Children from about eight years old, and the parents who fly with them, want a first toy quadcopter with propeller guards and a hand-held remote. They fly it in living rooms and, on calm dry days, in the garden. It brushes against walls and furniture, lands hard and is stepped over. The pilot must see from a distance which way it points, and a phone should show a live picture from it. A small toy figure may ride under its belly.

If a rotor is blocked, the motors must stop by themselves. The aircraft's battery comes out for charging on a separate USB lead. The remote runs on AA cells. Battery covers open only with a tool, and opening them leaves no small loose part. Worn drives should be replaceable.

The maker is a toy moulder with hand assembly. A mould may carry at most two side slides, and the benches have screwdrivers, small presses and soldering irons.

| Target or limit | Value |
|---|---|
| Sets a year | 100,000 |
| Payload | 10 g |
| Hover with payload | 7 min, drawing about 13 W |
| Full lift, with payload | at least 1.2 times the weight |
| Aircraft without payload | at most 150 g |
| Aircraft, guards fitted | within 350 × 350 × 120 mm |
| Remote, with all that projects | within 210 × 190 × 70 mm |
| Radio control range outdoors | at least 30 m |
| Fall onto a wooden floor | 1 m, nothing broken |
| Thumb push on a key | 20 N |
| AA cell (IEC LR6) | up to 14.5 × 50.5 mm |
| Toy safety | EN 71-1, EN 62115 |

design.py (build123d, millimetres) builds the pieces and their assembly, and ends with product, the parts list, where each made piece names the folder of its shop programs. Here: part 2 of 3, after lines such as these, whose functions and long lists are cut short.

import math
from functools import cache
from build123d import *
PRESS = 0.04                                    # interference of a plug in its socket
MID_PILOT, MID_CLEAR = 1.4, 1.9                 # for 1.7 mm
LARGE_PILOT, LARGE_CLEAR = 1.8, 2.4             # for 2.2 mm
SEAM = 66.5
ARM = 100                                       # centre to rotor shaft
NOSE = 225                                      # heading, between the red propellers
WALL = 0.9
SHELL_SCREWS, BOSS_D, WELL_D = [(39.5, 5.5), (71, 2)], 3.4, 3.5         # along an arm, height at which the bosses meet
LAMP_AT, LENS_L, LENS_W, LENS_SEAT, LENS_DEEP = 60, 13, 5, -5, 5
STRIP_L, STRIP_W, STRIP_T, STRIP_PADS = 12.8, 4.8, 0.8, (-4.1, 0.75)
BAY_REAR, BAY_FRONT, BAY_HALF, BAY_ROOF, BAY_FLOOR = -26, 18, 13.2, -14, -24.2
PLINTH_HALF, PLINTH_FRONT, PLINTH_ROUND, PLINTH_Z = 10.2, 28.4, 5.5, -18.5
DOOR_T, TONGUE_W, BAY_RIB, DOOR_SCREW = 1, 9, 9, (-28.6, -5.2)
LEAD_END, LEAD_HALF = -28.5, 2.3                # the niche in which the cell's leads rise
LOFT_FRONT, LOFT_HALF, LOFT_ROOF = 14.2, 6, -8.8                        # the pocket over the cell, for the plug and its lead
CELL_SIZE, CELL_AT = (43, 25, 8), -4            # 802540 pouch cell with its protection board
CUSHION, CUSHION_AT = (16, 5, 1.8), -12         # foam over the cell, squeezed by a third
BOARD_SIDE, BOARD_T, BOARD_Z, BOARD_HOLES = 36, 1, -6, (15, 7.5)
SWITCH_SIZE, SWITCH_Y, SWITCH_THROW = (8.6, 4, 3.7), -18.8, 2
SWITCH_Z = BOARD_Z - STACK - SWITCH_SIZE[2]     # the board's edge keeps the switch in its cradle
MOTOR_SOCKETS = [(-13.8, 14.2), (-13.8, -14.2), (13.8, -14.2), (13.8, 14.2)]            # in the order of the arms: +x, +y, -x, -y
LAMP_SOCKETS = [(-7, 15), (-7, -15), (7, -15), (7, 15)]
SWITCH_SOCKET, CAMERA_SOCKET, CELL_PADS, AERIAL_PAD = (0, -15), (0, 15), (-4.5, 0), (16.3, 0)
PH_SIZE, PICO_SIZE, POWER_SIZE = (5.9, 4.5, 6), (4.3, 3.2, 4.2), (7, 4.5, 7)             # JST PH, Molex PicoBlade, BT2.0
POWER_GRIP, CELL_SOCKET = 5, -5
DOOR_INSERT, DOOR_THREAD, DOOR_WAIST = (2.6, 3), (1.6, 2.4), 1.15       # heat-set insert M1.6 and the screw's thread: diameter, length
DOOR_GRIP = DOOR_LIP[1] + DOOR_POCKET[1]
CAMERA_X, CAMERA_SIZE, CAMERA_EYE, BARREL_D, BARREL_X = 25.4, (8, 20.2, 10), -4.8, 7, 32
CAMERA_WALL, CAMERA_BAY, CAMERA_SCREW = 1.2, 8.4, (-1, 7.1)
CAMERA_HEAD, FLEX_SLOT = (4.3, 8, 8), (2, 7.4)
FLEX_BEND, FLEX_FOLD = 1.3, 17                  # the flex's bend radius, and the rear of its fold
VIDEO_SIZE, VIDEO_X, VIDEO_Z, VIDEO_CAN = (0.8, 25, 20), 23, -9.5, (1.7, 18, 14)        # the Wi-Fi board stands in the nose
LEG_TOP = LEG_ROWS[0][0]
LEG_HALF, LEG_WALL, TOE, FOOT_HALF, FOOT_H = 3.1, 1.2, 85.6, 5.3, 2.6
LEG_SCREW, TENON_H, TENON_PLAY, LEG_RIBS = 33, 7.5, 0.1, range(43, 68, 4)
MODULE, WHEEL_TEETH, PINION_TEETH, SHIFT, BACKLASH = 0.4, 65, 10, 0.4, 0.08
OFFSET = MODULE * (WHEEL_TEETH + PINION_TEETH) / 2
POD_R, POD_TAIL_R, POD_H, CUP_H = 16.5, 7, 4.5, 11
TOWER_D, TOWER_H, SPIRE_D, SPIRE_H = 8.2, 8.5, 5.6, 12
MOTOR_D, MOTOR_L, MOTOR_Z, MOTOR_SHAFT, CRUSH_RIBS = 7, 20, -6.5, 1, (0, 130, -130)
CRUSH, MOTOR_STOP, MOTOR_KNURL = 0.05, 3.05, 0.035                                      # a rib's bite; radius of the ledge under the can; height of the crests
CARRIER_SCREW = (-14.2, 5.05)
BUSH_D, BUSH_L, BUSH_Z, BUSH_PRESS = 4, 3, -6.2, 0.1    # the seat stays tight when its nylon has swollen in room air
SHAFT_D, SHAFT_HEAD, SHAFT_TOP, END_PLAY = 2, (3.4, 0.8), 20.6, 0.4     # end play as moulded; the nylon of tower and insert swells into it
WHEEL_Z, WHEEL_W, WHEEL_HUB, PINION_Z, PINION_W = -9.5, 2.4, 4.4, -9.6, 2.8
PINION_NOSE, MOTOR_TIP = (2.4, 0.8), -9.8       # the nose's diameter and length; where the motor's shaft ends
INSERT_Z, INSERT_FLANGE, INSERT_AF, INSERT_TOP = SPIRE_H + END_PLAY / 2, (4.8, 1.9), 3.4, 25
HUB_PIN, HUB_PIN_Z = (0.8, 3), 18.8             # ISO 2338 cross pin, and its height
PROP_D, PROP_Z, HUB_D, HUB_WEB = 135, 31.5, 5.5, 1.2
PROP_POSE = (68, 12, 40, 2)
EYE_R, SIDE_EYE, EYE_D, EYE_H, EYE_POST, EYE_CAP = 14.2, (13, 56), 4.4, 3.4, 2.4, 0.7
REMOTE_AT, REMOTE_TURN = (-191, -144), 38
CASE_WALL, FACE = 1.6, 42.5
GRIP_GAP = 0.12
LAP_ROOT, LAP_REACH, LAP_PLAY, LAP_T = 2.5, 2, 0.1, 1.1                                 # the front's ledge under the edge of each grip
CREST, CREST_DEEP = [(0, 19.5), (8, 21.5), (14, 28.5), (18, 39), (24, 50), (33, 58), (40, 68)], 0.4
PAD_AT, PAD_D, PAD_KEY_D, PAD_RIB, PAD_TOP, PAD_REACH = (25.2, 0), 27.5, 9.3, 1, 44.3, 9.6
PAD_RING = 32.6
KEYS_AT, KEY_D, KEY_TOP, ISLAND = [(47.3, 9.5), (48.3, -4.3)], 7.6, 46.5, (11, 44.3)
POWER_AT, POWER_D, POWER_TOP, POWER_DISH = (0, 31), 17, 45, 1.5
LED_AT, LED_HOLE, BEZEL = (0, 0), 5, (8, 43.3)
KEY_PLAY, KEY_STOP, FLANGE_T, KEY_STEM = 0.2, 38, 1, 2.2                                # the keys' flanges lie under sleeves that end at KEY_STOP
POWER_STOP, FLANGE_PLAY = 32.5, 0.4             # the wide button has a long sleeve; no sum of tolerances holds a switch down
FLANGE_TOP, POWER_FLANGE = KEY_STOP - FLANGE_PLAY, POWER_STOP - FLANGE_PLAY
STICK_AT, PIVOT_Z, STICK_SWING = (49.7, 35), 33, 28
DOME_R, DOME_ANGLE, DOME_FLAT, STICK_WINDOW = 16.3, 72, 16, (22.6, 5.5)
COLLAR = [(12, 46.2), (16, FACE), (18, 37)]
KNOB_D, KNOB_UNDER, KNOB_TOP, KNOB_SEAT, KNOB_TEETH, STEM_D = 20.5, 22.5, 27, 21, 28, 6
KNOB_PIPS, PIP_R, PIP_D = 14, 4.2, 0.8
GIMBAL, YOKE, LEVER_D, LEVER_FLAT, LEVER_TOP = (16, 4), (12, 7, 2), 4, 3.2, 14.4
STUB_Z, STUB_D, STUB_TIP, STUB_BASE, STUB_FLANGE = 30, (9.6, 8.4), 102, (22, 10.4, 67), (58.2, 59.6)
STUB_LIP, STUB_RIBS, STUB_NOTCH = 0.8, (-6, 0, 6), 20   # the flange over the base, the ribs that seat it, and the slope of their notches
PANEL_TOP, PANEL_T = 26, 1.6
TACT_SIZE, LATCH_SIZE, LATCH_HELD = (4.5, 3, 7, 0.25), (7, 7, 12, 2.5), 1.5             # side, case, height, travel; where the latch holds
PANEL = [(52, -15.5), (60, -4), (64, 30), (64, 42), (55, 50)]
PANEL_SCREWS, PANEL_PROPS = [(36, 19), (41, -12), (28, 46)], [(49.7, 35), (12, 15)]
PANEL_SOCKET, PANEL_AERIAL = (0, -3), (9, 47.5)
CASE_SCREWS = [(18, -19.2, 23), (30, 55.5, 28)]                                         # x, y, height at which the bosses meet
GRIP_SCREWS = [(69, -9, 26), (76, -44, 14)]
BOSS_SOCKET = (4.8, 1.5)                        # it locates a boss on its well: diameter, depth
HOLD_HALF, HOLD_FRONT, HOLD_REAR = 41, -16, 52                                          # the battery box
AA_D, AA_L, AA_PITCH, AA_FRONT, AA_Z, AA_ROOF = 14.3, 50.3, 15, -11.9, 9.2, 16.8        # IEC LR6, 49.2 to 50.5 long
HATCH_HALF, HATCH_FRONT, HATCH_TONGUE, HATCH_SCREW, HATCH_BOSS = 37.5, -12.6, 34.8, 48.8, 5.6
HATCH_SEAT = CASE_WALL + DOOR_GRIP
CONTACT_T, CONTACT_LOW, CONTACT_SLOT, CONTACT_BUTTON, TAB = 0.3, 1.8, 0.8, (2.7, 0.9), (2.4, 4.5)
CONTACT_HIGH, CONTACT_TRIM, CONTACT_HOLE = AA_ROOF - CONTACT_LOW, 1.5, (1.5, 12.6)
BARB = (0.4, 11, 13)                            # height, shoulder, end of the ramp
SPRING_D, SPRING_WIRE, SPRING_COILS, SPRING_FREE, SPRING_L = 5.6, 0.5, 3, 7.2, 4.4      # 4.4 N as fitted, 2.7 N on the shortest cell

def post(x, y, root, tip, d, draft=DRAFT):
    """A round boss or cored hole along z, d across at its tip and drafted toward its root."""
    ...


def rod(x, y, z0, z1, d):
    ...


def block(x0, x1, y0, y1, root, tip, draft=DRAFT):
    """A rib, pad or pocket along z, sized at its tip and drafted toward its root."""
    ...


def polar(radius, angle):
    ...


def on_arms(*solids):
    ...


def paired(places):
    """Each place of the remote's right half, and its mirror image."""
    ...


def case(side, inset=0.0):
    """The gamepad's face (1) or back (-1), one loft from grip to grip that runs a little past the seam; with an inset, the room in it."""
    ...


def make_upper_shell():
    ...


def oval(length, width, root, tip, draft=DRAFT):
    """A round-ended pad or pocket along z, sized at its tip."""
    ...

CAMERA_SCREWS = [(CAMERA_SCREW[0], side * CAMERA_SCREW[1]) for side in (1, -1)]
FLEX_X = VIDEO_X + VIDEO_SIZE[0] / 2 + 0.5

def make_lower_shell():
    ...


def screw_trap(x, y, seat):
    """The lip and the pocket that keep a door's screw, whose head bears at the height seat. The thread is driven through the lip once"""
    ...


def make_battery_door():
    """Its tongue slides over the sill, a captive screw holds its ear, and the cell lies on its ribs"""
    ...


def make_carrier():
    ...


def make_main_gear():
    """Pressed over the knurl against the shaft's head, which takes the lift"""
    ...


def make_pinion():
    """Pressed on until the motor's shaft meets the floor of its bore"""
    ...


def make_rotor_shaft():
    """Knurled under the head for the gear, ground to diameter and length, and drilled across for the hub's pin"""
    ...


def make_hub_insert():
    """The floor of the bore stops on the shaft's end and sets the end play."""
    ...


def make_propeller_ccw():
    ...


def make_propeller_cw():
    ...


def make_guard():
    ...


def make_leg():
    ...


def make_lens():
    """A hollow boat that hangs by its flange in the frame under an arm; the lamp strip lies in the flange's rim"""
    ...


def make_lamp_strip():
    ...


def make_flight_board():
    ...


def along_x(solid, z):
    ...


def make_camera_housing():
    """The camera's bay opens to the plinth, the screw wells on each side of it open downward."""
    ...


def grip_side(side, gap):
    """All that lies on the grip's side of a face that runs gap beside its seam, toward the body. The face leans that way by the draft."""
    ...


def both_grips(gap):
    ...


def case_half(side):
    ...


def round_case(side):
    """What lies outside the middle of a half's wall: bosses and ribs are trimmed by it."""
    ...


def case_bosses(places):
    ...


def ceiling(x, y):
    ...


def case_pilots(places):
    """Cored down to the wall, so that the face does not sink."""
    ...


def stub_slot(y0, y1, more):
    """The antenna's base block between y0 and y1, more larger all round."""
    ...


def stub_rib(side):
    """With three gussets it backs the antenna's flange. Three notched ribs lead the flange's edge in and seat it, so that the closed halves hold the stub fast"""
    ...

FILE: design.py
def front_openings():
    """The holes for sticks, keys and lamp, which the cavity forms."""
    wide, corner = STICK_WINDOW
    with BuildPart() as holes:
        with BuildSketch(Plane.XY.offset(FACE - 1)):
            with Locations(*paired([STICK_AT])):
                RectangleRounded(wide, wide, corner)
        extrude(amount=6)
    with BuildSketch(Plane.XY.offset(FACE + 3)) as pad:
        Circle(PAD_D / 2 + KEY_PLAY + 0.1)
        Circle(PAD_KEY_D / 2 + KEY_PLAY + PAD_RIB - 0.05, mode=Mode.SUBTRACT)
        Rectangle(PAD_D + 2, PAD_RIB - 0.1, rotation=45, mode=Mode.SUBTRACT)
        Rectangle(PAD_D + 2, PAD_RIB - 0.1, rotation=-45, mode=Mode.SUBTRACT)
    quarters = [Solid.extrude_taper(f, (0, 0, KEY_STOP - FACE - 3.5), 0.6) for f in (-q for q in pad.sketch.faces())]
    keys = [(*POWER_AT, POWER_D, POWER_STOP), (*LED_AT, LED_HOLE - 2 * KEY_PLAY, KEY_STOP), *paired([(*PAD_AT, PAD_KEY_D, KEY_STOP), *((*at, KEY_D, KEY_STOP) for at in KEYS_AT)])]
    return [*holes.part.solids(), *(Pos(at) * q for at in paired([PAD_AT]) for q in quarters), *(post(x, y, FACE + 4, stop - 0.5, d + 2 * KEY_PLAY, 0.6) for x, y, d, stop in keys)]


def make_remote_front():
    with BuildSketch(Plane.XY.offset(FACE - 6)) as crest:
        with BuildLine():
            edge = Spline(*[(-x, y) for x, y in CREST[:0:-1]], *CREST)
            Line(edge @ 1, edge @ 0)
        make_face()
    recess = Solid.extrude(crest.sketch.face(), (0, 0, 8)) - case(1, CREST_DEEP)
    with BuildPart() as collar:
        with BuildSketch(Plane.XZ):
            Polygon((0, COLLAR[-1][1]), *COLLAR[::-1], (0, COLLAR[0][1]), align=None)
        revolve(axis=Axis.Z)
        fillet(collar.faces().sort_by(Axis.Z)[-1].edges(), 1)
    middle, reach = (Vector(KEYS_AT[0]) + Vector(KEYS_AT[1])) / 2, Vector(KEYS_AT[1]) - Vector(KEYS_AT[0])
    island = Pos(middle) * Rot(0, 0, math.degrees(math.atan2(reach.Y, reach.X))) * oval(reach.length + ISLAND[0] - 1, ISLAND[0] - 1, FACE - 1, ISLAND[1], 25)
    with BuildPart() as part:
        add(case_half(1))
        add([recess, *both_grips(-LAP_REACH)], mode=Mode.SUBTRACT)
        # Each end runs on as a ledge under the edge of its grip
        add([end - case(1, CASE_WALL + LAP_PLAY) for end in both_grips(GRIP_GAP / 2)], mode=Mode.SUBTRACT)
        add([*(Pos(at) * collar.part for at in paired([STICK_AT])), island, island.mirror(Plane.YZ),
             *(post(x, y, FACE - 3, BEZEL[1], PAD_D + 2.4, 30) for x, y in paired([PAD_AT])), post(*LED_AT, FACE - 0.8, BEZEL[1], BEZEL[0] - 1, 35)])
        add(case(1, CASE_WALL + LAP_PLAY + LAP_T), mode=Mode.SUBTRACT)
        add([case(1, CASE_WALL).cut(*both_grips(LAP_ROOT)), *(Pos(*at, PIVOT_Z) * Rot(90, 0, 0) * Solid.make_sphere(DOME_R + 0.4) for at in paired([STICK_AT]))], mode=Mode.SUBTRACT)
        # Sleeves round the keys, posts for the board, bosses for the screws
        sleeves = [(*POWER_AT, POWER_D, POWER_STOP), *paired([(*PAD_AT, PAD_D, KEY_STOP), *((*at, KEY_D, KEY_STOP) for at in KEYS_AT)])]
        add([*(post(x, y, FACE - 1.1, stop, d + 2.9) for x, y, d, stop in sleeves), *case_bosses(paired([*CASE_SCREWS, *((x, y, PANEL_TOP) for x, y in PANEL_SCREWS)])), stub_rib(1)])
        add([*front_openings(), *case_pilots(paired([*CASE_SCREWS, *((x, y, PANEL_TOP) for x, y in PANEL_SCREWS)])), stub_slot(STUB_FLANGE[1], STUB_BASE[2], 0.1)], mode=Mode.SUBTRACT)
    return part.part


def make_grip_right():
    with BuildPart() as part:
        add(case_half(1) & grip_side(1, -GRIP_GAP / 2))
        add(case(1, CASE_WALL), mode=Mode.SUBTRACT)
        # Screw bosses with crossed ribs
        add(case_bosses(GRIP_SCREWS))
        add([block(x - dx, x + dx, y - dy, y + dy, FACE, ceiling(x, y) - 4.5, 0.5) - round_case(1) for x, y, _ in GRIP_SCREWS for dx, dy in ((6, 0.55), (0.55, 6))])
        add(case_pilots(GRIP_SCREWS), mode=Mode.SUBTRACT)
    return part.part


def make_grip_left():
    with BuildPart() as part:
        add(make_grip_right().mirror(Plane.YZ))
    return part.part


AA_X = [(k - 1.5) * AA_PITCH for k in range(4)]
AA_PLUS, AA_MINUS = CONTACT_T + CONTACT_BUTTON[1], CONTACT_T + SPRING_L                 # from each pole to its end of the bay
AA_ENDS = (AA_FRONT, AA_FRONT + AA_PLUS + AA_L + AA_MINUS)
LOCATED = paired(CASE_SCREWS[1:] + GRIP_SCREWS)


def cell_bay():
    """The room for four cells, less the ribs that part them and hold the contacts."""
    (front, rear), half = AA_ENDS, 2 * AA_PITCH
    ribs = [block(x - 0.45, x + 0.45, front + 8, rear - 8, AA_ROOF + 1, AA_Z + 4) for x in (-AA_PITCH, 0, AA_PITCH)]
    for end, way, places in ((front, 1, (-half, -AA_PITCH, AA_PITCH, half)), (rear, -1, (-half, 0, half))):
        for x in places:
            ribs.append(block(x - 0.45, x + 0.45, end - way, end + way * (CONTACT_SLOT + 0.5), AA_ROOF + 1, CASE_WALL + 0.1, 0.5))
            ribs.append(block(x - 1.7, x + 1.7, end + way * (CONTACT_SLOT + 0.1), end + way * (CONTACT_SLOT + 0.9), AA_ROOF + 1, AA_Z, 0.5))
    return block(-half - 0.2, half + 0.2, front, rear, -1, AA_ROOF, 0.5).cut(*ribs)


def rear_pockets():
    """What opens to the back of the rear housing: cell bay, the door's rebate with the seat of its insert, screw wells."""
    return [cell_bay(), block(-HATCH_HALF, HATCH_HALF, HATCH_FRONT, HOLD_REAR + 1, -1, CASE_WALL, 0),
            block(-HATCH_BOSS / 2 - 0.3, HATCH_BOSS / 2 + 0.3, HATCH_SCREW - HATCH_BOSS / 2 - 0.2, HOLD_REAR + 1, -1, HATCH_SEAT), rod(0, HATCH_SCREW, 1, HATCH_SEAT + DOOR_INSERT[1] + 1, DOOR_INSERT[0]),
            *(post(x, y, -1, seat - CASE_WALL, 4.5, 0.5) for x, y, seat in paired(CASE_SCREWS + GRIP_SCREWS))]


def box_rooms(inset):
    """The hollow flanks of the battery box, and the pockets for the door's tongues."""
    x0, x1 = 2 * AA_PITCH + 0.4 + inset, HOLD_HALF - inset
    return [s for side in (1, -1) for s in (block(side * x0, side * x1, HOLD_FRONT + inset, HOLD_REAR - inset, 22, CASE_WALL + inset, 0.5),
                                            block(side * (HATCH_TONGUE - 2.3), side * (HATCH_TONGUE + 2.3), HOLD_FRONT + 1.7, HATCH_FRONT + 4.5, 6, CASE_WALL - 0.05, 0))]


def make_remote_rear():
    front, rear = AA_ENDS
    with BuildPart() as part:
        add(case_half(-1))
        add(block(-HOLD_HALF, HOLD_HALF, HOLD_FRONT, HOLD_REAR, 18, 0))
        add([(grip_side(side, 0.25) - grip_side(side, -0.25)) - case(-1, 0.2) & block(-110, 110, -60, 60, 40, 15, 0) for side in (1, -1)], mode=Mode.SUBTRACT)
        add(case(-1, CASE_WALL), mode=Mode.SUBTRACT)
        # The bay's roof, screw wells, props under the board and the antenna's rib
        add([block(-2 * AA_PITCH - 1.8, 2 * AA_PITCH + 1.8, front - CASE_WALL, rear + CASE_WALL, 10, AA_ROOF + CASE_WALL, 0.5), stub_rib(-1),
             *(post(x, y, 0, seat + BOSS_SOCKET[1] * ((x, y, seat) in LOCATED), 7.2, 0.5) - round_case(-1) for x, y, seat in paired(CASE_SCREWS + GRIP_SCREWS)),
             *(post(x, y, AA_ROOF + 1, PANEL_TOP - PANEL_T, 2.4) if x < HOLD_HALF and x > -HOLD_HALF else post(x, y, 8, PANEL_TOP - PANEL_T, 2.4) - round_case(-1) for x, y in paired(PANEL_PROPS))])
        add([*rear_pockets(), *box_rooms(CASE_WALL), *rear_hollows(CASE_WALL), stub_slot(STUB_FLANGE[1], STUB_BASE[2], 0.1)], mode=Mode.SUBTRACT)
        # Two tapered sockets locate the front, and two each grip
        add([post(x, y, seat + BOSS_SOCKET[1] + 0.1, seat, BOSS_SOCKET[0], 6) for x, y, seat in LOCATED], mode=Mode.SUBTRACT)
        add([*(rod(x, y, seat - 2, seat, LARGE_CLEAR) for x, y, seat in paired(CASE_SCREWS + GRIP_SCREWS)),
             *(block(x - TAB[0] / 2 - 0.3, x + TAB[0] / 2 + 0.3, front, front + 1.2, AA_ROOF - 1, AA_ROOF + 3, 0) for x in (AA_X[0], AA_X[-1]))], mode=Mode.SUBTRACT)
    return part.part


def rear_hollows(inset):
    """They core out the battery box behind the bay, on each side of the door's insert and over it."""
    (y0, y1), wall = (AA_ENDS[1] + 0.3 + inset, HOLD_REAR - inset - 0.1), HATCH_BOSS / 2 + 0.3 + inset
    return [*(block(side * wall, side * (2 * AA_PITCH + 3), y0, y1, 22, CASE_WALL + inset + 0.1, 0.5) for side in (1, -1)),
            block(-wall - 1, wall + 1, y0 + 0.06, y1 - 0.06, 22, HATCH_SEAT + DOOR_INSERT[1] + 1 + inset, 0.5)]


def make_remote_door():
    with BuildPart() as part:
        with BuildSketch() as plan:
            with Locations((0, HATCH_FRONT + 0.2)):
                Rectangle(2 * HATCH_HALF - 0.4, HOLD_REAR - HATCH_FRONT - 0.2, align=(Align.CENTER, Align.MIN))
            fillet(plan.vertices(), 1)
        extrude(amount=CASE_WALL)
        for x in (HATCH_TONGUE, -HATCH_TONGUE):
            add(block(x - 2, x + 2, HATCH_FRONT - 1.6, HATCH_FRONT + 2, CASE_WALL, CASE_WALL + 1.3, 0))
        add(post(0, HATCH_SCREW, 1, HATCH_SEAT, HATCH_BOSS - 0.2, 1))
        add([*screw_trap(0, HATCH_SCREW, CASE_WALL), rod(0, HATCH_SCREW, 0, CASE_WALL, 3.5)], mode=Mode.SUBTRACT)
    return part.part


def contact_places(cells):
    return [((k - (cells - 1) / 2) * AA_PITCH, AA_Z - CONTACT_LOW) for k in range(cells)]


def make_contact(cells):
    """A plate with an embossed button for each cell, lying flat with y toward the bay's roof. A plus pole bears on the button; at a minus pole the button centres the spring.
    A barb on each edge bites into its slot, and a single plate has a solder tab"""
    half, (wide, high) = (cells * AA_PITCH - CONTACT_TRIM) / 2, CONTACT_BUTTON
    with BuildPart() as part:
        with BuildSketch():
            edge = [(half, 0), (half, BARB[1]), (half + BARB[0], BARB[1]), (half, BARB[2]), (half, CONTACT_HIGH)]
            Polygon(*edge, *[(-x, y) for x, y in edge[::-1]], align=None)
            if cells == 1:
                Rectangle(TAB[0], CONTACT_HIGH + TAB[1], align=(Align.CENTER, Align.MIN))
            with Locations(*((x, CONTACT_HOLE[1]) for x, _ in contact_places(cells))):
                Circle(CONTACT_HOLE[0] / 2, mode=Mode.SUBTRACT)
        extrude(amount=CONTACT_T)
        add([post(x, y, CONTACT_T, CONTACT_T + high, wide, 45) for x, y in contact_places(cells)])
        add([post(x, y, 0, high, wide, 45) for x, y in contact_places(cells)], mode=Mode.SUBTRACT)
    return part.part


def make_cell_spring():
    """Coil spring at a cell's minus pole, at its fitted length. It closes solid before it takes a set"""
    with BuildPart() as part:
        with BuildSketch():
            Circle(SPRING_D / 2)
            Circle(SPRING_D / 2 - SPRING_WIRE, mode=Mode.SUBTRACT)
        extrude(amount=SPRING_L)
    return part.part


def make_cell_bridge():
    return make_contact(2)


def make_cell_terminal():
    return make_contact(1)


def make_key(d, top, seat, dish=0.0, flange=FLANGE_TOP):
    """A hollow key with a flange and a stem that stands on its switch, z from the table."""
    with BuildPart() as part:
        add(post(0, 0, flange - 0.5, top, d - 0.1, 0.5))
        fillet(part.faces().sort_by(Axis.Z)[-1].edges(), 1)
        add(rod(0, 0, flange - FLANGE_T, flange, d + 1.6))
        add(post(0, 0, flange - 2, top - 1.3 - dish, d - 2.6, 0.5), mode=Mode.SUBTRACT)
        add(post(0, 0, top - 1 - dish, seat, KEY_STEM, 0.5))
        if dish:
            add(post(0, 0, top + 0.1, top - dish, d - 8, 55), mode=Mode.SUBTRACT)
    return part.part


def make_pad_key():
    return make_key(PAD_KEY_D, PAD_TOP, PANEL_TOP + TACT_SIZE[2])


def make_small_key():
    return make_key(KEY_D, KEY_TOP, PANEL_TOP + TACT_SIZE[2])


def make_power_button():
    """Its long skirt keeps it from cocking in the sleeve. Two feet land on the switch's case at the end of the stroke"""
    _, body, high, travel = LATCH_SIZE
    with BuildPart() as part:
        add(make_key(POWER_D, POWER_TOP, PANEL_TOP + high, POWER_DISH, POWER_FLANGE))
        add([block(side * 2.3, side * 3.3, -1.5, 1.5, POWER_TOP - POWER_DISH - 1, PANEL_TOP + body + travel, 0.5) for side in (1, -1)])
    return part.part


def make_pad():
    """Four hollow segments, each on a web to a ring that lies under the sleeve."""
    low, inner = FLANGE_TOP - FLANGE_T, PAD_KEY_D / 2 + PAD_RIB + 2 * KEY_PLAY + 0.1
    with BuildSketch(Plane.XY.offset(low)) as plan:
        Circle(PAD_D / 2)
        Circle(inner, mode=Mode.SUBTRACT)
        for angle in (45, -45):
            Rectangle(PAD_D + 2, PAD_RIB + 2 * KEY_PLAY + 0.1, rotation=angle, mode=Mode.SUBTRACT)
        fillet(plan.vertices(), 0.6)
    with BuildSketch(Plane.XY.offset(low)) as hollow:
        Circle(PAD_D / 2 - 1.1)
        Circle(inner + 1.1, mode=Mode.SUBTRACT)
        for angle in (45, -45):
            Rectangle(PAD_D + 2, PAD_RIB + 2 * KEY_PLAY + 2.3, rotation=angle, mode=Mode.SUBTRACT)
    with BuildPart() as segment:
        extrude(plan.sketch.faces().sort_by(Axis.X)[-1], amount=PAD_TOP - low, taper=0.6)
        fillet(segment.faces().sort_by(Axis.Z)[-1].edges(), 0.4)
        extrude(hollow.sketch.faces().sort_by(Axis.X)[-1], amount=PAD_TOP - low - 1.2, taper=0.6, mode=Mode.SUBTRACT)
        add([post(PAD_REACH, 0, PAD_TOP - 1, PANEL_TOP + TACT_SIZE[2], KEY_STEM, 0.5), block(PAD_D / 2 - 0.6, PAD_D / 2 + 1.6, -1.6, 1.6, low, low + FLANGE_T, 0)])
    with BuildPart() as part:
        with BuildSketch(Plane.XY.offset(low)):
            Circle(PAD_RING / 2)
            Circle(PAD_D / 2 + 1, mode=Mode.SUBTRACT)
        extrude(amount=FLANGE_T)
        add(on_arms(segment.part))
    return part.part


def lever_outline(more=0.0):
    with BuildSketch() as outline:
        Circle(LEVER_D / 2 + more)
        Rectangle(LEVER_D + 1, LEVER_FLAT + 2 * more, mode=Mode.INTERSECT)
    return outline.sketch.face()


def make_stick_dome():
    """z from the stick's pivot. The hub, with flats for the gimbal's lever"""
    with BuildPart() as part:
        with BuildSketch(Plane.XZ):
            with BuildLine():
                arcs = [CenterArc((0, 0), r, 90 - DOME_ANGLE, math.degrees(math.asin(z / r)) - 90 + DOME_ANGLE) for r, z in ((DOME_R, DOME_FLAT), (DOME_R - 1.2, LEVER_TOP))]
                Polyline(arcs[0] @ 1, (0, DOME_FLAT), (0, LEVER_TOP), arcs[1] @ 1)
                Line(arcs[0] @ 0, arcs[1] @ 0)
            make_face()
        revolve(axis=Axis.Z)
        add(post(0, 0, LEVER_TOP + 0.3, LEVER_TOP - 4, LEVER_D + 2.2, 1))
        extrude(Pos(0, 0, LEVER_TOP - 4) * lever_outline(0.05), amount=4, taper=0.5, mode=Mode.SUBTRACT)
        add(rod(0, 0, LEVER_TOP, DOME_FLAT, MID_CLEAR), mode=Mode.SUBTRACT)
    return part.part


def make_stick_knob():
    """z from the stick's pivot."""
    rim, stem = KNOB_D / 2, STEM_D / 2
    with BuildPart() as part:
        with BuildSketch(Plane.XZ):
            with BuildLine():
                crown = Spline((rim, KNOB_UNDER), (rim - 0.9, KNOB_UNDER + 2.6), (rim - 4, KNOB_TOP), (2, KNOB_TOP - 0.5), tangents=((-0.05, 1), (-1, -0.1)))
                Polyline(crown @ 1, (1.8, KNOB_SEAT), (MID_CLEAR / 2, KNOB_SEAT), (MID_CLEAR / 2 + 0.06, DOME_FLAT), (stem - 0.1, DOME_FLAT), (stem + 0.1, KNOB_TOP - 2),
                         (rim - 4.2, KNOB_TOP - 1.9), (rim - 2.4, KNOB_UNDER + 1.4), (rim - 2, KNOB_UNDER), crown @ 0)
            make_face()
        revolve(axis=Axis.Z)
        with BuildSketch(Plane.XZ.offset(-0.45)):
            Polygon((rim - 5, KNOB_TOP + 0.1), (rim - 2.3, KNOB_TOP - 1.2), (rim - 1, KNOB_UNDER + 1.5), (rim + 1, KNOB_UNDER + 1.2), (rim + 1, KNOB_TOP + 1), align=None)
        cutter = extrude(amount=0.9, dir=(0, -1, 0), mode=Mode.PRIVATE)
        add([cutter.rotate(Axis.Z, 360 * (k + 0.5) / KNOB_TEETH) for k in range(KNOB_TEETH)], mode=Mode.SUBTRACT)
        add([post(*polar(PIP_R, 360 * (k + 0.5) / KNOB_PIPS), KNOB_TOP - 0.6, KNOB_TOP + 0.15, PIP_D - 0.2, 12) for k in range(KNOB_PIPS)])
    return part.part


def make_antenna():
    """Along z, from the flange."""
    (root, tip), (wide, thick, end), start = STUB_D, STUB_BASE, STUB_FLANGE[0]
    flange, base, long = STUB_FLANGE[1] - start, end - start, STUB_TIP - start
    with BuildPart() as part:
        add(post(0, 0, base - 1, long, tip, math.degrees(math.atan((root - tip) / 2 / (long - base)))))
        fillet(part.faces().sort_by(Axis.Z)[-1].edges(), 3)
        add([oval(wide - 0.2, thick - 0.2, flange, base), oval(wide + 2.4, thick + 2 * STUB_LIP, 0, flange)])
        add([oval(wide - 3, thick - 3, -1, base - 1.4), post(0, 0, 0, long - 1.8, tip - 3, 0.9)], mode=Mode.SUBTRACT)
    return part.part


def make_remote_board():
    with BuildPart() as part:
        with BuildSketch():
            Polygon(*PANEL, *[(-x, y) for x, y in PANEL[::-1]], align=None)
            with Locations(*paired(PANEL_SCREWS)):
                Circle(LARGE_CLEAR / 2, mode=Mode.SUBTRACT)
        extrude(amount=PANEL_T)
    return part.part


# Bought parts, to their catalogue sizes

def make_screw(d, length):
    """Pan-head tapping screw."""
    with BuildPart() as part:
        with BuildSketch(Plane.XZ):
            Polygon((0, -length), (0.1 * d, -length), (d / 2, 0.8 * d - length), (d / 2, 0), (0.95 * d, 0), (0.95 * d, 0.48 * d), (0.65 * d, 0.83 * d), (0, 0.83 * d), align=None)
        revolve(axis=Axis.Z)
        with BuildSketch(Plane.XY.offset(0.4 * d)):
            Rectangle(d, 0.25 * d)
            Rectangle(0.25 * d, d)
        extrude(amount=d, mode=Mode.SUBTRACT)
    return part.part


def make_motor_can():
    with BuildPart() as part:
        add(rod(0, 0, 0, MOTOR_L, MOTOR_D))
        chamfer(part.edges().filter_by(GeomType.CIRCLE), 0.2)
        add(rod(0, 0, 0, MOTOR_L - 3, MOTOR_SHAFT + 0.04), mode=Mode.SUBTRACT)
    return part.part


def make_motor_shaft():
    """A straight knurl keys the pinion."""
    with BuildPart() as part:
        add(rod(0, 0, MOTOR_TIP - MOTOR_Z, MOTOR_L - 3.05, MOTOR_SHAFT))
        with BuildSketch(Plane.XY.offset(PINION_Z - MOTOR_Z + 0.2)):
            with PolarLocations(MOTOR_SHAFT / 2 + MOTOR_KNURL - 0.1, 8):
                RegularPolygon(0.1, 4)
        extrude(amount=PINION_W - 0.6)
    return part.part


def make_bush():
    with BuildPart() as part:
        with BuildSketch():
            Circle(BUSH_D / 2)
            Circle(SHAFT_D / 2, mode=Mode.SUBTRACT)
        extrude(amount=BUSH_L)
        chamfer(part.edges().filter_by(GeomType.CIRCLE), 0.15)
    return part.part


def make_cell():
    with BuildPart() as part:
        Box(*CELL_SIZE, align=(Align.CENTER, Align.CENTER, Align.MIN))
        fillet(part.edges().filter_by(Axis.X), 2)
    return part.part


def make_cushion():
    """At its free thickness; the cell sinks into it."""
    with BuildPart() as part:
        Box(*CUSHION, align=(Align.CENTER, Align.CENTER, Align.MAX))
    return part.part


def make_door_insert():
    with BuildPart() as part:
        with BuildSketch():
            Circle(DOOR_INSERT[0] / 2)
            Circle(DOOR_THREAD[0] / 2, mode=Mode.SUBTRACT)
        extrude(amount=-DOOR_INSERT[1])
    return part.part


def make_door_screw():
    """Captive pan-head machine screw: the shank is waisted under the root of its thread."""
    (d, thread), waist = DOOR_THREAD, DOOR_WAIST / 2
    length = DOOR_GRIP + thread
    with BuildPart() as part:
        with BuildSketch(Plane.XZ):
            Polygon((0, -length), (d / 2 - 0.2, -length), (d / 2, 0.2 - length), (d / 2, -DOOR_GRIP), (waist, -DOOR_GRIP), (waist, 0), (d, 0), (d, 0.6), (1, 1.3), (0, 1.3), align=None)
        revolve(axis=Axis.Z)
        with BuildSketch(Plane.XY.offset(0.4 * d)):
            Rectangle(d, 0.25 * d)
            Rectangle(0.25 * d, d)
        extrude(amount=d, mode=Mode.SUBTRACT)
    return part.part


def make_socket(size):
    """A shrouded two-pole header with a keyway, standing on z = 0."""
    long, wide, high = size
    with BuildPart() as part:
        Box(*size, align=(Align.CENTER, Align.CENTER, Align.MIN))
        add([block(0.5 - long / 2, long / 2 - 0.5, 0.5 - wide / 2, wide / 2 - 0.5, high, 1.5, 0), block(-0.6, 0.6, 0, wide, high, 1.5, 0)], mode=Mode.SUBTRACT)
    return part.part


def make_plug(size, grip=1):
    long, wide, high = size
    with BuildPart() as part:
        add([block(0.5 - (long + PRESS) / 2, (long + PRESS) / 2 - 0.5, 0.5 - wide / 2, wide / 2 - 0.5, high + grip, 1.5, 0), block(-0.55, 0.55, 0, wide / 2, high, 1.5, 0)])
    return part.part


def make_switch_case():
    long, wide, high = SWITCH_SIZE
    with BuildPart() as part:
        Box(*SWITCH_SIZE, align=(Align.CENTER, Align.CENTER, Align.MIN))
        add([block(-1.5 - SWITCH_THROW / 2, 1.5 + SWITCH_THROW / 2, -1.25, 1.25, 0.4, 2, 0), block(-0.8 - SWITCH_THROW / 2, 0.8 + SWITCH_THROW / 2, -0.8, 0.8, 0, 1, 0)], mode=Mode.SUBTRACT)
        add([block(x - 0.25, x + 0.25, -0.15, 0.15, high, high + 2, 0) for x in (-2.5, 0, 2.5)])
    return part.part


def make_switch_slider():
    with BuildPart() as part:
        add([block(-1.5, 1.5, -1.2, 1.2, 0.45, 1.95, 0), block(-0.75, 0.75, -0.75, 0.75, 1, -5, 0)])
    return part.part


def make_hub_pin():
    with BuildPart() as part:
        add(rod(0, 0, 0, HUB_PIN[1], HUB_PIN[0]))
        chamfer(part.edges().filter_by(GeomType.CIRCLE), 0.08)
    return part.part


def make_camera_module():
    """The sensor with its lens; a flex joins it to the video board."""
    (long, _, _), (thick, wide, high) = CAMERA_SIZE, CAMERA_HEAD
    back = CAMERA_WALL + 0.1 - long / 2
    with BuildPart() as part:
        add(block(back, back + thick, -wide / 2, wide / 2, CAMERA_EYE + high / 2, CAMERA_EYE - high / 2, 0))
        add(along_x(rod(0, 0, 0, long / 2 - CAMERA_WALL - 0.05, 5), CAMERA_EYE))
    return part.part


def make_video_board():
    """Encoder and radio lie under a shield on the back, and the flex's socket on the front."""
    (thick, wide, high), (can, can_wide, can_high) = VIDEO_SIZE, VIDEO_CAN
    with BuildPart() as part:
        Box(*VIDEO_SIZE, align=(Align.CENTER, Align.CENTER, Align.MIN))
        add([block(-thick / 2 - can, 0, -can_wide / 2, can_wide / 2, (high - can_high) / 2, (high + can_high) / 2, 0), block(0, thick / 2 + 1, -4.5, 4.5, 3, 7, 0)])
    return part.part


def make_push_switch(size):
    """The case of a tactile or latching switch; the floor of its bore ends the plunger's travel."""
    side, body, _, travel = size
    with BuildPart() as part:
        Box(side, side, body, align=(Align.CENTER, Align.CENTER, Align.MIN))
        add(rod(0, 0, body / 2 - travel, body, 0.5 * side + 0.08), mode=Mode.SUBTRACT)
    return part.part

def make_plunger(size):
    side, body, high, _ = size
    with BuildPart() as part:
        add(rod(0, 0, body / 2, high, 0.5 * side))
    return part.part


def make_lamp():
    """3 mm LED on a spacer."""
    top = FACE - PANEL_TOP
    with BuildPart() as part:
        add(rod(0, 0, 0, top, 3))
        fillet(part.faces().sort_by(Axis.Z)[-1].edges(), 1.4)
        add(rod(0, 0, 0, top - 4.2, 4))
    return part.part


def make_aa_cell():
    with BuildPart() as part:
        add(rod(0, 0, 0, AA_L - 1.2, AA_D))
        chamfer(part.edges().filter_by(GeomType.CIRCLE), 0.4)
        add(rod(0, 0, 1, AA_L, 5.1))
    return part.part


def stop_width(high):
    """Half the width of a window, so high above the pivot, that stops the lever at its full swing."""
    swing = math.radians(STICK_SWING)
    return high * math.tan(swing) + LEVER_D / 2 / math.cos(swing)


def make_gimbal_base():
    """z from the pivot. A frame with a potentiometer on two sides; its window stops the lever fore and aft."""
    side, top = GIMBAL
    floor, half = PANEL_TOP - PIVOT_Z, side / 2
    with BuildPart() as part:
        add([block(-half, half, -half, half, floor, top + 0.5, 0), block(half, half + 3, -4.5, 4.5, floor, top - 0.5, 0), block(-4.5, 4.5, half, half + 3, floor, top - 0.5, 0)])
        add([block(-YOKE[0] / 2 - 0.1, YOKE[0] / 2 + 0.1, 1 - half, half - 1, floor + 1, top, 0), block(-YOKE[0] / 2 - 0.1, YOKE[0] / 2 + 0.1, -stop_width(top + 0.5), stop_width(top + 0.5), 0, top + 1, 0),
             along_x(rod(0, 0, -half, half, 3.06), 0)], mode=Mode.SUBTRACT)
    return part.part


def make_gimbal_yoke():
    """It rocks about x; its slot stops the lever from side to side."""
    long, wide, high = YOKE
    with BuildPart() as part:
        add([block(-long / 2, long / 2, -wide / 2, wide / 2, -high, high, 0), along_x(rod(0, 0, -GIMBAL[0] / 2, GIMBAL[0] / 2, 3), 0)])
        add([block(-stop_width(high), stop_width(high), -LEVER_D / 2 - 0.05, LEVER_D / 2 + 0.05, -high, high, 0), Rot(90, 0, 0) * rod(0, 0, -wide / 2, wide / 2, 2.06)], mode=Mode.SUBTRACT)
    return part.part


def make_gimbal_lever():
    with BuildPart() as part:
        add([rod(0, 0, -1.2, LEVER_TOP - 4.2, LEVER_D), Rot(90, 0, 0) * rod(0, 0, -YOKE[1] / 2, YOKE[1] / 2, 2)])
        extrude(Pos(0, 0, LEVER_TOP - 4.2) * lever_outline(), amount=4.2)
        add(rod(0, 0, LEVER_TOP - 7, LEVER_TOP, MID_PILOT), mode=Mode.SUBTRACT)
    return part.part


# Places

AIRCRAFT = Pos(0, 0, SEAM)
BODY = AIRCRAFT * Rot(0, 0, NOSE)
ARMS = [AIRCRAFT * Rot(0, 0, 90 * k) for k in range(4)]                 # +x, +y, -x, -y
PODS = [arm * Pos(ARM, 0) for arm in ARMS]
ROTORS = [pod_ * Rot(0, 0, PROP_POSE[k] - 90 * k) for k, pod_ in enumerate(PODS)]
ROTOR_NAMES = ["rear left", "rear right", "front right", "front left"]
PROPELLERS = ["Black propeller CCW-1", "Black propeller CW-1", "Red propeller CCW-1", "Red propeller CW-1"]
BOARD = BODY * Pos(0, 0, BOARD_Z + BOARD_T)
MOTOR_PLUGS = [BOARD * Pos(x, y) * Rot(0, 0, 180 * (x < 0)) for x, y in MOTOR_SOCKETS]
SMALL_SOCKETS = [*LAMP_SOCKETS, SWITCH_SOCKET, CAMERA_SOCKET]
CELL_TOP = BAY_FLOOR + DOOR_T + CELL_SIZE[2]
CELL_PLUG = BODY * Plane((CELL_SOCKET, 0, CELL_TOP + POWER_SIZE[1] / 2), x_dir=(0, -1, 0), z_dir=(-1, 0, 0)).location
VIDEO = BODY * Pos(VIDEO_X, 0, VIDEO_Z)
CAMERA = BODY * Pos(CAMERA_X, 0, PLINTH_Z)
SWITCH = BODY * Pos(0, SWITCH_Y, SWITCH_Z)
REMOTE = Pos(*REMOTE_AT) * Rot(0, 0, REMOTE_TURN)
PIVOTS = [REMOTE * Pos(*at, PIVOT_Z) for at in paired([STICK_AT])]     # right, left
STICKS = [PIVOTS[0], PIVOTS[1] * Rot(STICK_SWING, 0, 0)]
TACTS = [*((x + dx, y + dy) for x, y in paired([PAD_AT]) for dx, dy in ((0, 0), *(polar(PAD_REACH, a) for a in range(0, 360, 90)))), *paired(KEYS_AT)]
PANEL_PLUG = REMOTE * Plane((*PANEL_SOCKET, PANEL_TOP - PANEL_T - PH_SIZE[1] / 2), x_dir=(1, 0, 0), z_dir=(0, -1, 0)).location
# Each key with the switches under it
KEYS = {**{f"{side} pad": (f"Key pad-{k + 1}", range(5 * k + 2, 5 * k + 6)) for k, side in enumerate(("right", "left"))},
        **{f"{side} centre key": (f"Centre key-{k + 1}", [5 * k + 1]) for k, side in enumerate(("right", "left"))},
        **{f"trim key {k + 1}": (f"Small key-{k + 1}", [11 + k]) for k in range(4)}}
KEY_PLACES = [*paired([PAD_AT]), *paired([PAD_AT]), *paired(KEYS_AT)]
FLIP = Rot(180, 0, 0)
GIMBALS = ["Gimbal", "Throttle"]                                        # right, left
# The cells lie plus to the front and to the rear by turns; each spring with the plate that carries it
AA_PLACES = [REMOTE * Pos(x, AA_ENDS[k % 2], AA_Z) * Rot((90, -90)[k % 2], 0, 0) * Pos(0, 0, -AA_PLUS - AA_L) for k, x in enumerate(AA_X)]
SPRING_PLATES = ["Cell bridge-2", "Cell bridge-1", "Cell bridge-3", "Cell terminal-2"]


def contact_at(x, end):
    way = 1 if end == 0 else -1
    return REMOTE * Plane((x, AA_ENDS[end], CONTACT_LOW), x_dir=(-way, 0, 0), z_dir=(0, way, 0)).location


def at(place, *point):
    return [round(v, 3) for v in (place * Pos(*point)).position]


def way(place, *vector):
    return [round(v, 5) for v in (place * Pos(*vector)).position - place.position]


def copies(name, count):
    return [f"{name}-{k + 1}" for k in range(count)]


def wire(d, colour, *points):
    """points: (place, position, direction)."""
    return {"d": d, "finish": f"{colour} plastic", "through": [["frame", at(place, *p), way(place, *v)] for place, p, v in points]}


def motor_hand(k):
    """A motor's hand is that of its shaft, seen from the shaft's end. It hangs shaft down and drives through one mesh, so it has the hand that its propeller has from above."""
    return ("CCW", "CW")[k % 2]


def arm_wires(k):
    """The motor's pair passes the screw bosses on one side, the lamp's pair on the other. Lane 1 is plus: a motor's red or white lead
    ends on the inner pin of its socket (VBAT), and a lamp's yellow one joins pin 1 of strip and socket (VSW)."""
    arm, side, motor, inward, down = ARMS[k], (1, -1)[k % 2], ARM - OFFSET, (-1, 0, 0), (0, 0, -1)
    (mx, my), (lx, ly), wires = MOTOR_SOCKETS[k], LAMP_SOCKETS[k], []
    for lane, colour, lamp in zip((1, -1), {"CW": ("red", "blue"), "CCW": ("white", "black")}[motor_hand(k)], ("yellow", "black")):
        y = 0.45 * lane
        wires.append(wire(0.7, colour, (arm, (motor - 1.7, y, MOTOR_Z + MOTOR_L + 0.5), inward), (arm, (motor - 4, y, 11.5), down), (arm, (motor - 4, y, 7.5), down), (arm, (motor - 7, y + 0.6 * side, 4.6), (-1, 0.5 * side, -0.2)),
                          (arm, (SHELL_SCREWS[1][0], y + 3.5 * side, 3.8), inward), (arm, (SHELL_SCREWS[0][0], y + 4 * side, 5), (-1, 0, 0.1)), (arm, (25, 1.6 * y + side, 8), inward),
                          (BOARD, (mx - lane * math.copysign(1, mx), my, PH_SIZE[2] + 1), down)))
        wires.append(wire(0.6, lamp, (arm, (LAMP_AT + STRIP_PADS[0], -STRIP_PADS[1] * lane, LENS_SEAT + WALL + STRIP_T), (0, 0, 1)), (arm, (LAMP_AT - 10, -y - 2.5 * side, 1.5), (-1, -0.3 * side, 0.1)),
                          (arm, (SHELL_SCREWS[0][0], -y - 4.4 * side, 3), inward), (arm, (22, -y - 6 * side, 6), inward), (BOARD, (lx - 0.62 * lane, ly, PICO_SIZE[2] + 1), down)))
    return wires


def body_wires():
    """The battery socket hangs on a lead of 45 mm, which lies looped over the cell and reaches 30 mm out of the open bay, where the plug is pulled by hand.
    The leads of the remote's terminals lie in a loop too, long enough to plug them with the face held clear."""
    up, down, ahead, astern, wires, loft = (0, 0, 1), (0, 0, -1), (1, 0, 0), (-1, 0, 0), [], AA_ROOF + CASE_WALL + 1
    tail, niche, high, low = CELL_AT - CELL_SIZE[0] / 2, LEAD_END + 1, LOFT_ROOF - 1.9, CELL_TOP + 1.8
    for lane, colour in ((1, "red"), (-1, "black")):
        bend = LOFT_HALF - 1.6 + 0.65 * lane
        turn = LOFT_FRONT - LOFT_HALF
        wires += [wire(1.2, colour, (BODY, (tail - 0.6, -lane, BAY_FLOOR + 2.5), (-0.3, 0, 1)), (BODY, (niche, -lane, CELL_TOP - 0.5), up), (BODY, (niche + 3.8, -lane, CELL_TOP + 3.3), ahead),
                       (CELL_PLUG, (lane, 0, POWER_SIZE[2] + POWER_GRIP), down)),
                  wire(1.2, colour, (BODY, (CELL_PADS[0], lane, BOARD_Z), down), (BODY, (CELL_PADS[0] + 4.4, lane, high), ahead), (BODY, (turn, bend, high - 0.5), (1, 0, -0.1)),
                       (BODY, (turn + bend, 0, (high + low) / 2), (0, -1, -0.15)), (BODY, (turn, -bend, low), astern), (CELL_PLUG, (lane, 0, 0), up)),
                  wire(0.6, colour, (SWITCH, (1.25 + 1.25 * lane, 0, SWITCH_SIZE[2] + 2), up), (BODY, (0.6 + lane, -BOARD_SIDE / 2 - 1.8, 1), up),
                       (BODY, (0.7 * lane, -BOARD_SIDE / 2 + 0.5, 3.6), (0, 1, 0)), (BOARD, (SWITCH_SOCKET[0] + 0.62 * lane, SWITCH_SOCKET[1], PICO_SIZE[2] + 1), down)),
                  wire(0.6, colour, (VIDEO, (-VIDEO_SIZE[0] / 2, 6 + 0.5 * lane, VIDEO_SIZE[2] - 1.5), astern), (BODY, (14, 7.5 + 0.5 * lane, 8.5), (-1, 0.4, -0.2)),
                       (BODY, (3.5, 13 + 0.5 * lane, 5.5), (-1, 0.6, -0.2)), (BOARD, (CAMERA_SOCKET[0] - 0.62 * lane, CAMERA_SOCKET[1], PICO_SIZE[2] + 1), down)),
                  wire(1, colour, (REMOTE, (lane * AA_X[0], AA_ENDS[0] + CONTACT_T, loft), (0, 1, 0)), (REMOTE, (lane * AA_X[0], 5, loft), (0, 1, 0)), (REMOTE, (-lane * 16, 11, loft), (lane, 0, 0)),
                       (REMOTE, (-lane * 9, 5, loft), (0, -1, 0)), (REMOTE, (-lane * 9, -11, loft + 1), (0, -1, 0)), (REMOTE, (-lane * 5, -15, loft + 2), (lane, 0, 0)), (PANEL_PLUG, (-lane, 0, PH_SIZE[2] + 1), down))]
    # The camera's flex is plugged with the video board held above the shell, and folds under it. The board's aerial lies in the front left arm
    fold = [(FLEX_X, 0, up), (FLEX_X + FLEX_BEND, 1, ahead), (FLEX_X + 2 * FLEX_BEND, 2, up), (FLEX_X + FLEX_BEND, 3, astern), (FLEX_FOLD + FLEX_BEND, 3, astern),
            (FLEX_FOLD, 4, up), (FLEX_FOLD + FLEX_BEND, 5, ahead), (FLEX_X - FLEX_BEND, 5, ahead), (FLEX_X, 6, up)]
    wires += [wire(0.2, "orange", (CAMERA, (FLEX_X - CAMERA_X, 0, CAMERA_EYE + CAMERA_HEAD[2] / 2), up),
                   *((BODY, (x, 0, PLINTH_Z + WALL + bends * FLEX_BEND), heading) for x, bends, heading in fold), (VIDEO, (FLEX_X - VIDEO_X, 0, 3), up)),
              wire(0.6, "grey", (VIDEO, (VIDEO_SIZE[0] / 2, 10, VIDEO_SIZE[2] - 2.5), (1, 0.6, 0)), (ARMS[3], (36, -5, 8.5), (1, 0.2, 0)), (ARMS[3], (53, -3, 7.5), ahead))]
    return [*wires, wire(0.6, "white", (BOARD, (*AERIAL_PAD, 0), up), (BOARD, (AERIAL_PAD[0] - 4, -2, 14), (-0.7, -0.4, 0.5)), (BOARD, (-1, -6, 17), (-1, 0, 0))),
            wire(0.8, "white", (REMOTE, (*PANEL_AERIAL, PANEL_TOP), up), (REMOTE, (3, PANEL_AERIAL[1] + 6, STUB_Z), (-0.6, 1, 0)), (REMOTE, (0, STUB_BASE[2] - 3, STUB_Z), (0, 1, 0)), (REMOTE, (0, STUB_BASE[2] + 8, STUB_Z), (0, 1, 0)))]


def motor_parts(k):
    return [f"Motor {part} {motor_hand(k)}-{k // 2 + 1}" for part in ("can", "shaft")]


def gimbal_parts(k, *parts):
    return [f"{GIMBALS[k]} {part}-1" for part in parts]


def put(names, direction, travel):
    return {"put": names if isinstance(names, list) else [names], "from": direction, "travel": travel}


UP, DOWN = [0, 0, 1], [0, 0, -1]


def drive_steps(k):
    n = k + 1
    return [{"group": f"motor {n}", "steps": [{"put": motor_parts(k)}, put(f"Pinion-{n}", DOWN, 8)]},
            {"group": f"spindle {n}", "steps": [{"put": [f"Rotor shaft-{n}"]}, put(f"Main gear-{n}", UP, 35)]},
            {"group": f"drive {n}", "steps": [{"put": [f"Motor carrier-{n}"]}, put(f"Bush-{2 * n - 1}", DOWN, 10), put(f"Bush-{2 * n}", UP, 10),
                                              put(f"@motor {n}", DOWN, 30), put(f"@spindle {n}", DOWN, 35), put(f"Hub insert-{n}", UP, 12), put(f"Hub pin-{n}", way(ROTORS[k], 0, 1, 0), 5)]}]


def moulded(folder, material, finish):
    return {"folder": folder, "material": material, "finish": finish}


def bought(name, finish, material, grams):
    return {"bought": name, "finish": finish, "material": material, "grams": grams}


if __name__ == "__main__":
    carrier, guard, leg, lens, strip = make_carrier(), make_guard(), make_leg(), make_lens(), make_lamp_strip()
    wheel, pinion, shaft, insert, bush = make_main_gear(), make_pinion(), make_rotor_shaft(), make_hub_insert(), make_bush()
    ccw, cw, can, motor_shaft = make_propeller_ccw(), make_propeller_cw(), make_motor_can(), make_motor_shaft()
    small, middle, long, large = make_screw(1.4, 5), make_screw(1.7, 6), make_screw(1.7, 12), make_screw(2.2, 6.5)
    ph_socket, ph_plug, pico_socket, pico_plug = make_socket(PH_SIZE), make_plug(PH_SIZE), make_socket(PICO_SIZE), make_plug(PICO_SIZE)
    gimbal, yoke, lever, dome, knob = make_gimbal_base(), make_gimbal_yoke(), make_gimbal_lever(), make_stick_dome(), make_stick_knob()
    pad, pad_key, small_key, tact, plunger = make_pad(), make_pad_key(), make_small_key(), make_push_switch(TACT_SIZE), make_plunger(TACT_SIZE)
    bridge, terminal, aa_cell, cushion = make_cell_bridge(), make_cell_terminal(), make_aa_cell(), make_cushion()
    hub_pin, spring, door_insert, door_screw = make_hub_pin(), make_cell_spring(), make_door_insert(), make_door_screw()
    lamp_place = Pos(LAMP_AT, 0, LENS_SEAT)
    strip_place = lamp_place * Pos(0, 0, WALL + STRIP_T) * FLIP
    motor_place = Pos(-OFFSET, 0, MOTOR_Z)

    assembly = Compound(children=[
        AIRCRAFT * make_lower_shell(),  # Lower shell-1
        AIRCRAFT * make_upper_shell(),  # Upper shell-1
        *[arm * Pos(x, 0, seat - WALL) * FLIP * middle for arm in ARMS for x, seat in SHELL_SCREWS],  # Shell screw
        *[p * carrier for p in PODS],  # Motor carrier
        *[p * Pos(CARRIER_SCREW[0], side * CARRIER_SCREW[1], -CUP_H) * FLIP * small for p in PODS for side in (1, -1)],  # Carrier screw
        *[p * Pos(0, 0, z) * bush for p in PODS for z in (BUSH_Z, SPIRE_H - BUSH_L)],  # Bush
        *[p * motor_place * can for p in PODS[1::2]],  # Motor can CW
        *[p * motor_place * can for p in PODS[0::2]],  # Motor can CCW
        *[p * motor_place * motor_shaft for p in PODS[1::2]],  # Motor shaft CW
        *[p * motor_place * motor_shaft for p in PODS[0::2]],  # Motor shaft CCW
        *[p * Pos(-OFFSET, 0, PINION_Z) * pinion for p in PODS],  # Pinion
        *[p * Pos(0, 0, WHEEL_Z) * wheel for p in PODS],  # Main gear
        *[r * Pos(0, 0, WHEEL_Z) * shaft for r in ROTORS],  # Rotor shaft
        *[r * Pos(0, 0, INSERT_Z) * insert for r in ROTORS],  # Hub insert
        *[r * Pos(0, HUB_PIN[1] / 2, HUB_PIN_Z) * Rot(90, 0, 0) * hub_pin for r in ROTORS],  # Hub pin
        ROTORS[0] * Pos(0, 0, PROP_Z) * ccw,  # Black propeller CCW-1
        ROTORS[1] * Pos(0, 0, PROP_Z) * cw,  # Black propeller CW-1
        ROTORS[2] * Pos(0, 0, PROP_Z) * ccw,  # Red propeller CCW-1
        ROTORS[3] * Pos(0, 0, PROP_Z) * cw,  # Red propeller CW-1
        *[r * Pos(0, 0, INSERT_TOP + 0.1 + HUB_WEB) * small for r in ROTORS],  # Propeller screw
        *[p * guard for p in PODS],  # Guard
        *[p * Pos(EYE_R, 0, POD_H + 1.2) * small for p in PODS],  # Guard screw
        *[Rot(0, 0, 90 * k) * leg for k in range(4)],  # Leg
        *[arm * Pos(LEG_SCREW, 0, LEG_TOP + TENON_H - LEG_WALL - SEAM) * FLIP * small for arm in ARMS],  # Leg screw
        *[arm * lamp_place * lens for arm in ARMS[:2]],  # Green lens
        *[arm * lamp_place * lens for arm in ARMS[2:]],  # Red lens
        *[arm * strip_place * strip for arm in ARMS[:2]],  # Green lamp strip
        *[arm * strip_place * strip for arm in ARMS[2:]],  # Red lamp strip
        BODY * Pos(0, 0, BOARD_Z) * make_flight_board(),  # Flight board-1
        *[BOARD * Pos(sx * BOARD_HOLES[0], sy * BOARD_HOLES[1]) * small for sx in (1, -1) for sy in (1, -1)],  # Board screw
        *[p * ph_socket for p in MOTOR_PLUGS],  # Motor socket
        *[p * ph_plug for p in MOTOR_PLUGS],  # Motor plug
        *[BOARD * Pos(p) * pico_socket for p in SMALL_SOCKETS],  # Small socket
        *[BOARD * Pos(p) * pico_plug for p in SMALL_SOCKETS],  # Small plug
        CELL_PLUG * make_socket(POWER_SIZE),  # Battery socket-1
        CELL_PLUG * make_plug(POWER_SIZE, POWER_GRIP),  # Battery plug-1
        BODY * Pos(CELL_AT, 0, BAY_FLOOR + DOOR_T) * make_cell(),  # Battery-1
        *[BODY * Pos(CUSHION_AT, y, BAY_ROOF) * cushion for y in (BAY_RIB, -BAY_RIB)],  # Cell cushion
        BODY * Pos(*DOOR_SCREW, BAY_FLOOR) * FLIP * door_insert,  # Door insert-1
        BODY * Pos(0, 0, BAY_FLOOR) * make_battery_door(),  # Battery door-1
        BODY * Pos(*DOOR_SCREW, BAY_FLOOR - DOOR_GRIP) * FLIP * door_screw,  # Door screw-1
        SWITCH * make_switch_case(),  # Power switch-1
        SWITCH * Pos(-SWITCH_THROW / 2, 0) * make_switch_slider(),  # Switch slider-1
        CAMERA * make_camera_housing(),  # Camera housing-1
        CAMERA * make_camera_module(),  # Camera module-1
        VIDEO * make_video_board(),  # Video board-1
        *[CAMERA * Pos(x, y, -CAMERA_WALL) * FLIP * small for x, y in CAMERA_SCREWS],  # Camera screw
        REMOTE * make_remote_rear(),  # Remote rear-1
        REMOTE * make_remote_front(),  # Remote front-1
        REMOTE * make_grip_right(),  # Right grip-1
        REMOTE * make_grip_left(),  # Left grip-1
        *[REMOTE * Pos(x, y, seat - CASE_WALL) * FLIP * large for x, y, seat in paired(CASE_SCREWS + GRIP_SCREWS)],  # Case screw
        REMOTE * Pos(0, STUB_FLANGE[0], STUB_Z) * Rot(-90, 0, 0) * make_antenna(),  # Antenna stub-1
        REMOTE * Pos(0, 0, PANEL_TOP - PANEL_T) * make_remote_board(),  # Remote board-1
        *[REMOTE * Pos(*p, PANEL_TOP - PANEL_T) * FLIP * large for p in paired(PANEL_SCREWS)],  # Panel screw
        *[REMOTE * Pos(*p, PANEL_TOP) * tact for p in TACTS],  # Tactile switch
        REMOTE * Pos(*POWER_AT, PANEL_TOP) * make_push_switch(LATCH_SIZE),  # Latching switch-1
        *[REMOTE * Pos(*p, PANEL_TOP) * plunger for p in TACTS],  # Tactile plunger
        REMOTE * Pos(*POWER_AT, PANEL_TOP) * make_plunger(LATCH_SIZE),  # Latching plunger-1
        REMOTE * Pos(*LED_AT, PANEL_TOP) * make_lamp(),  # Pairing lamp-1
        PANEL_PLUG * ph_socket,  # Supply socket-1
        PANEL_PLUG * ph_plug,  # Supply plug-1
        *[REMOTE * Pos(p) * pad for p in paired([PAD_AT])],  # Key pad
        *[REMOTE * Pos(p) * pad_key for p in paired([PAD_AT])],  # Centre key
        *[REMOTE * Pos(p) * small_key for p in paired(KEYS_AT)],  # Small key
        REMOTE * Pos(POWER_AT) * make_power_button(),  # Power button-1
        PIVOTS[0] * gimbal,  # Gimbal frame-1
        STICKS[0] * yoke,  # Gimbal yoke-1
        STICKS[0] * lever,  # Gimbal lever-1
        PIVOTS[1] * gimbal,  # Throttle frame-1
        STICKS[1] * yoke,  # Throttle yoke-1
        STICKS[1] * lever,  # Throttle lever-1
        *[s * dome for s in STICKS],  # Stick dome
        *[s * knob for s in STICKS],  # Stick knob
        *[s * Pos(0, 0, KNOB_SEAT) * long for s in STICKS],  # Knob screw
        *[contact_at(x, end) * bridge for x, end in ((0, 0), (-AA_PITCH, 1), (AA_PITCH, 1))],  # Cell bridge
        *[contact_at(x, 0) * terminal for x in (AA_X[0], AA_X[-1])],  # Cell terminal
        *[p * Pos(0, 0, -SPRING_L) * spring for p in AA_PLACES],  # Cell spring
        *[p * aa_cell for p in AA_PLACES],  # AA cell
        REMOTE * Pos(0, HATCH_SCREW, HATCH_SEAT) * FLIP * door_insert,  # Door insert-2
        REMOTE * make_remote_door(),  # Remote door-1
        REMOTE * Pos(0, HATCH_SCREW, CASE_WALL) * FLIP * door_screw,  # Remote door screw-1
    ])

    BLACK, RED = "#1c1c1e plastic", "#f03c28 plastic"
    MOTOR = "coreless DC motor 7 x 20 mm, 3.7 V 2 A, 1 mm knurled shaft, "
    GIMBAL_UNITS = ["two-axis joystick gimbal 16 mm with 10k potentiometers, centring springs on both axes",
                    "two-axis throttle gimbal 16 mm with 10k potentiometers, friction brake fore and aft, centring spring sideways"]
    SLIDE_SWITCH = "slide switch SS12D00G5 with detent, 0.5 A 50 V"
    STICK_AXES = [("pitch", "roll"), ("throttle", "yaw")]
    RATIO = WHEEL_TEETH / PINION_TEETH

    product = {
        "name": "Toy quadcopter with propeller guards and remote",
        "yearly": 100000,
        "pieces": {
            "Lower shell": moulded("lower_shell", "ABS", BLACK),
            "Upper shell": moulded("upper_shell", "ABS", BLACK),
            "Motor carrier": moulded("carrier", "PA6", BLACK),
            "Pinion": moulded("pinion", "PA6", "white plastic"),
            "Main gear": moulded("main_gear", "acetal (POM)", "white plastic"),
            "Rotor shaft": {"folder": "rotor_shaft", "material": "stainless steel 304", "finish": "stainless steel"},
            "Hub insert": moulded("hub_insert", "PA6", "white plastic"),
            "Black propeller CCW": moulded("propeller_ccw", "PP", "#343438 plastic"),
            "Black propeller CW": moulded("propeller_cw", "PP", "#343438 plastic"),
            "Red propeller CCW": moulded("propeller_ccw", "PP", RED),
            "Red propeller CW": moulded("propeller_cw", "PP", RED),
            "Guard": moulded("guard", "PP", BLACK),
            "Leg": moulded("leg", "PA6", BLACK),
            "Green lens": moulded("lens", "PC", "clear green plastic"),
            "Red lens": moulded("lens", "PC", "clear red plastic"),
            "Green lamp strip": {"folder": "lamp_strip_green", "material": "FR4", "finish": "white plastic"},
            "Red lamp strip": {"folder": "lamp_strip_red", "material": "FR4", "finish": "white plastic"},
            "Flight board": {"folder": "flight_board", "material": "FR4", "finish": "red plastic"},
            "Battery door": moulded("battery_door", "ABS", BLACK),
            "Camera housing": moulded("camera_housing", "ABS", BLACK),
            "Remote rear": moulded("remote_rear", "ABS", BLACK),
            "Remote front": moulded("remote_front", "ABS", BLACK),
            "Right grip": moulded("grip_right", "ABS", BLACK),
            "Left grip": moulded("grip_left", "ABS", BLACK),
            "Antenna stub": moulded("antenna", "ABS", BLACK),
            "Remote board": {"folder": "remote_board", "material": "FR4", "finish": "green plastic"},
            "Key pad": moulded("pad", "ABS", RED),
            "Centre key": moulded("pad_key", "ABS", RED),
            "Small key": moulded("small_key", "ABS", RED),
            "Power button": moulded("power_button", "PC", "clear red plastic"),
            "Stick dome": moulded("stick_dome", "ABS", RED),
            "Stick knob": moulded("stick_knob", "ABS", RED),
            "Cell bridge": {"folder": "cell_bridge", "material": "steel DC01", "finish": "nickel", "flexible": True},
            "Cell terminal": {"folder": "cell_terminal", "material": "steel DC01", "finish": "nickel", "flexible": True},
            "Cell spring": {"folder": "cell_spring", "material": "spring steel", "finish": "nickel"},
            "Remote door": moulded("remote_door", "ABS", BLACK),
            **{f"Motor can {hand}": bought(MOTOR + hand, "nickel", "steel", 3.3) for hand in ("CW", "CCW")},
            **{f"Motor shaft {hand}": bought(MOTOR + hand, "steel", "steel", 0.12) for hand in ("CW", "CCW")},
            "Hub pin": {"bought": "ISO2338 0.8x3"},
            "Bush": bought("oil-filled sintered bronze bush 2 x 4 x 3", "bronze", "sintered bronze", 0.2),
            "Battery": bought("lithium polymer battery 802540, 3.7 V 500 mAh 25 C, 43 mm long with protection board and thermistor", "silver plastic", "aluminium foil pouch", 15),
            "Cell cushion": bought("self-adhesive polyurethane foam pad 16 x 5 x 1.8", "black foam", "foam", 0.01),
            "Battery socket": bought("BT2.0 socket, 2 poles, keyed, 9 A", "white plastic", "PA6", 0.3),
            "Battery plug": bought("BT2.0 plug, 2 poles, keyed, 9 A", "white plastic", "PA6", 0.3),
            **{f"{use} {part}": bought(f"JST PH {part}, 2 poles, 2 A", "white plastic", "PA6", 0.1) for use in ("Motor", "Supply") for part in ("socket", "plug")},
            **{f"Small {part}": bought(f"Molex PicoBlade {part}, 2 poles, 1 A", "white plastic", "PA6", 0.04) for part in ("socket", "plug")},
            "Power switch": bought(SLIDE_SWITCH, "steel", "steel", 0.3),
            "Switch slider": bought(SLIDE_SWITCH, "black plastic", "PA6", 0.05),
            "Camera module": bought("camera head 8 x 8 mm, 0.3 megapixel, on a 12-way flex, 2.8 V 20 mA", "black plastic", "ABS", 0.4),
            "Video board": bought("Wi-Fi video module 25 x 20 mm with JPEG encoder and wire aerial, 3.7 V 0.18 A", "green plastic", "FR4", 1.8),
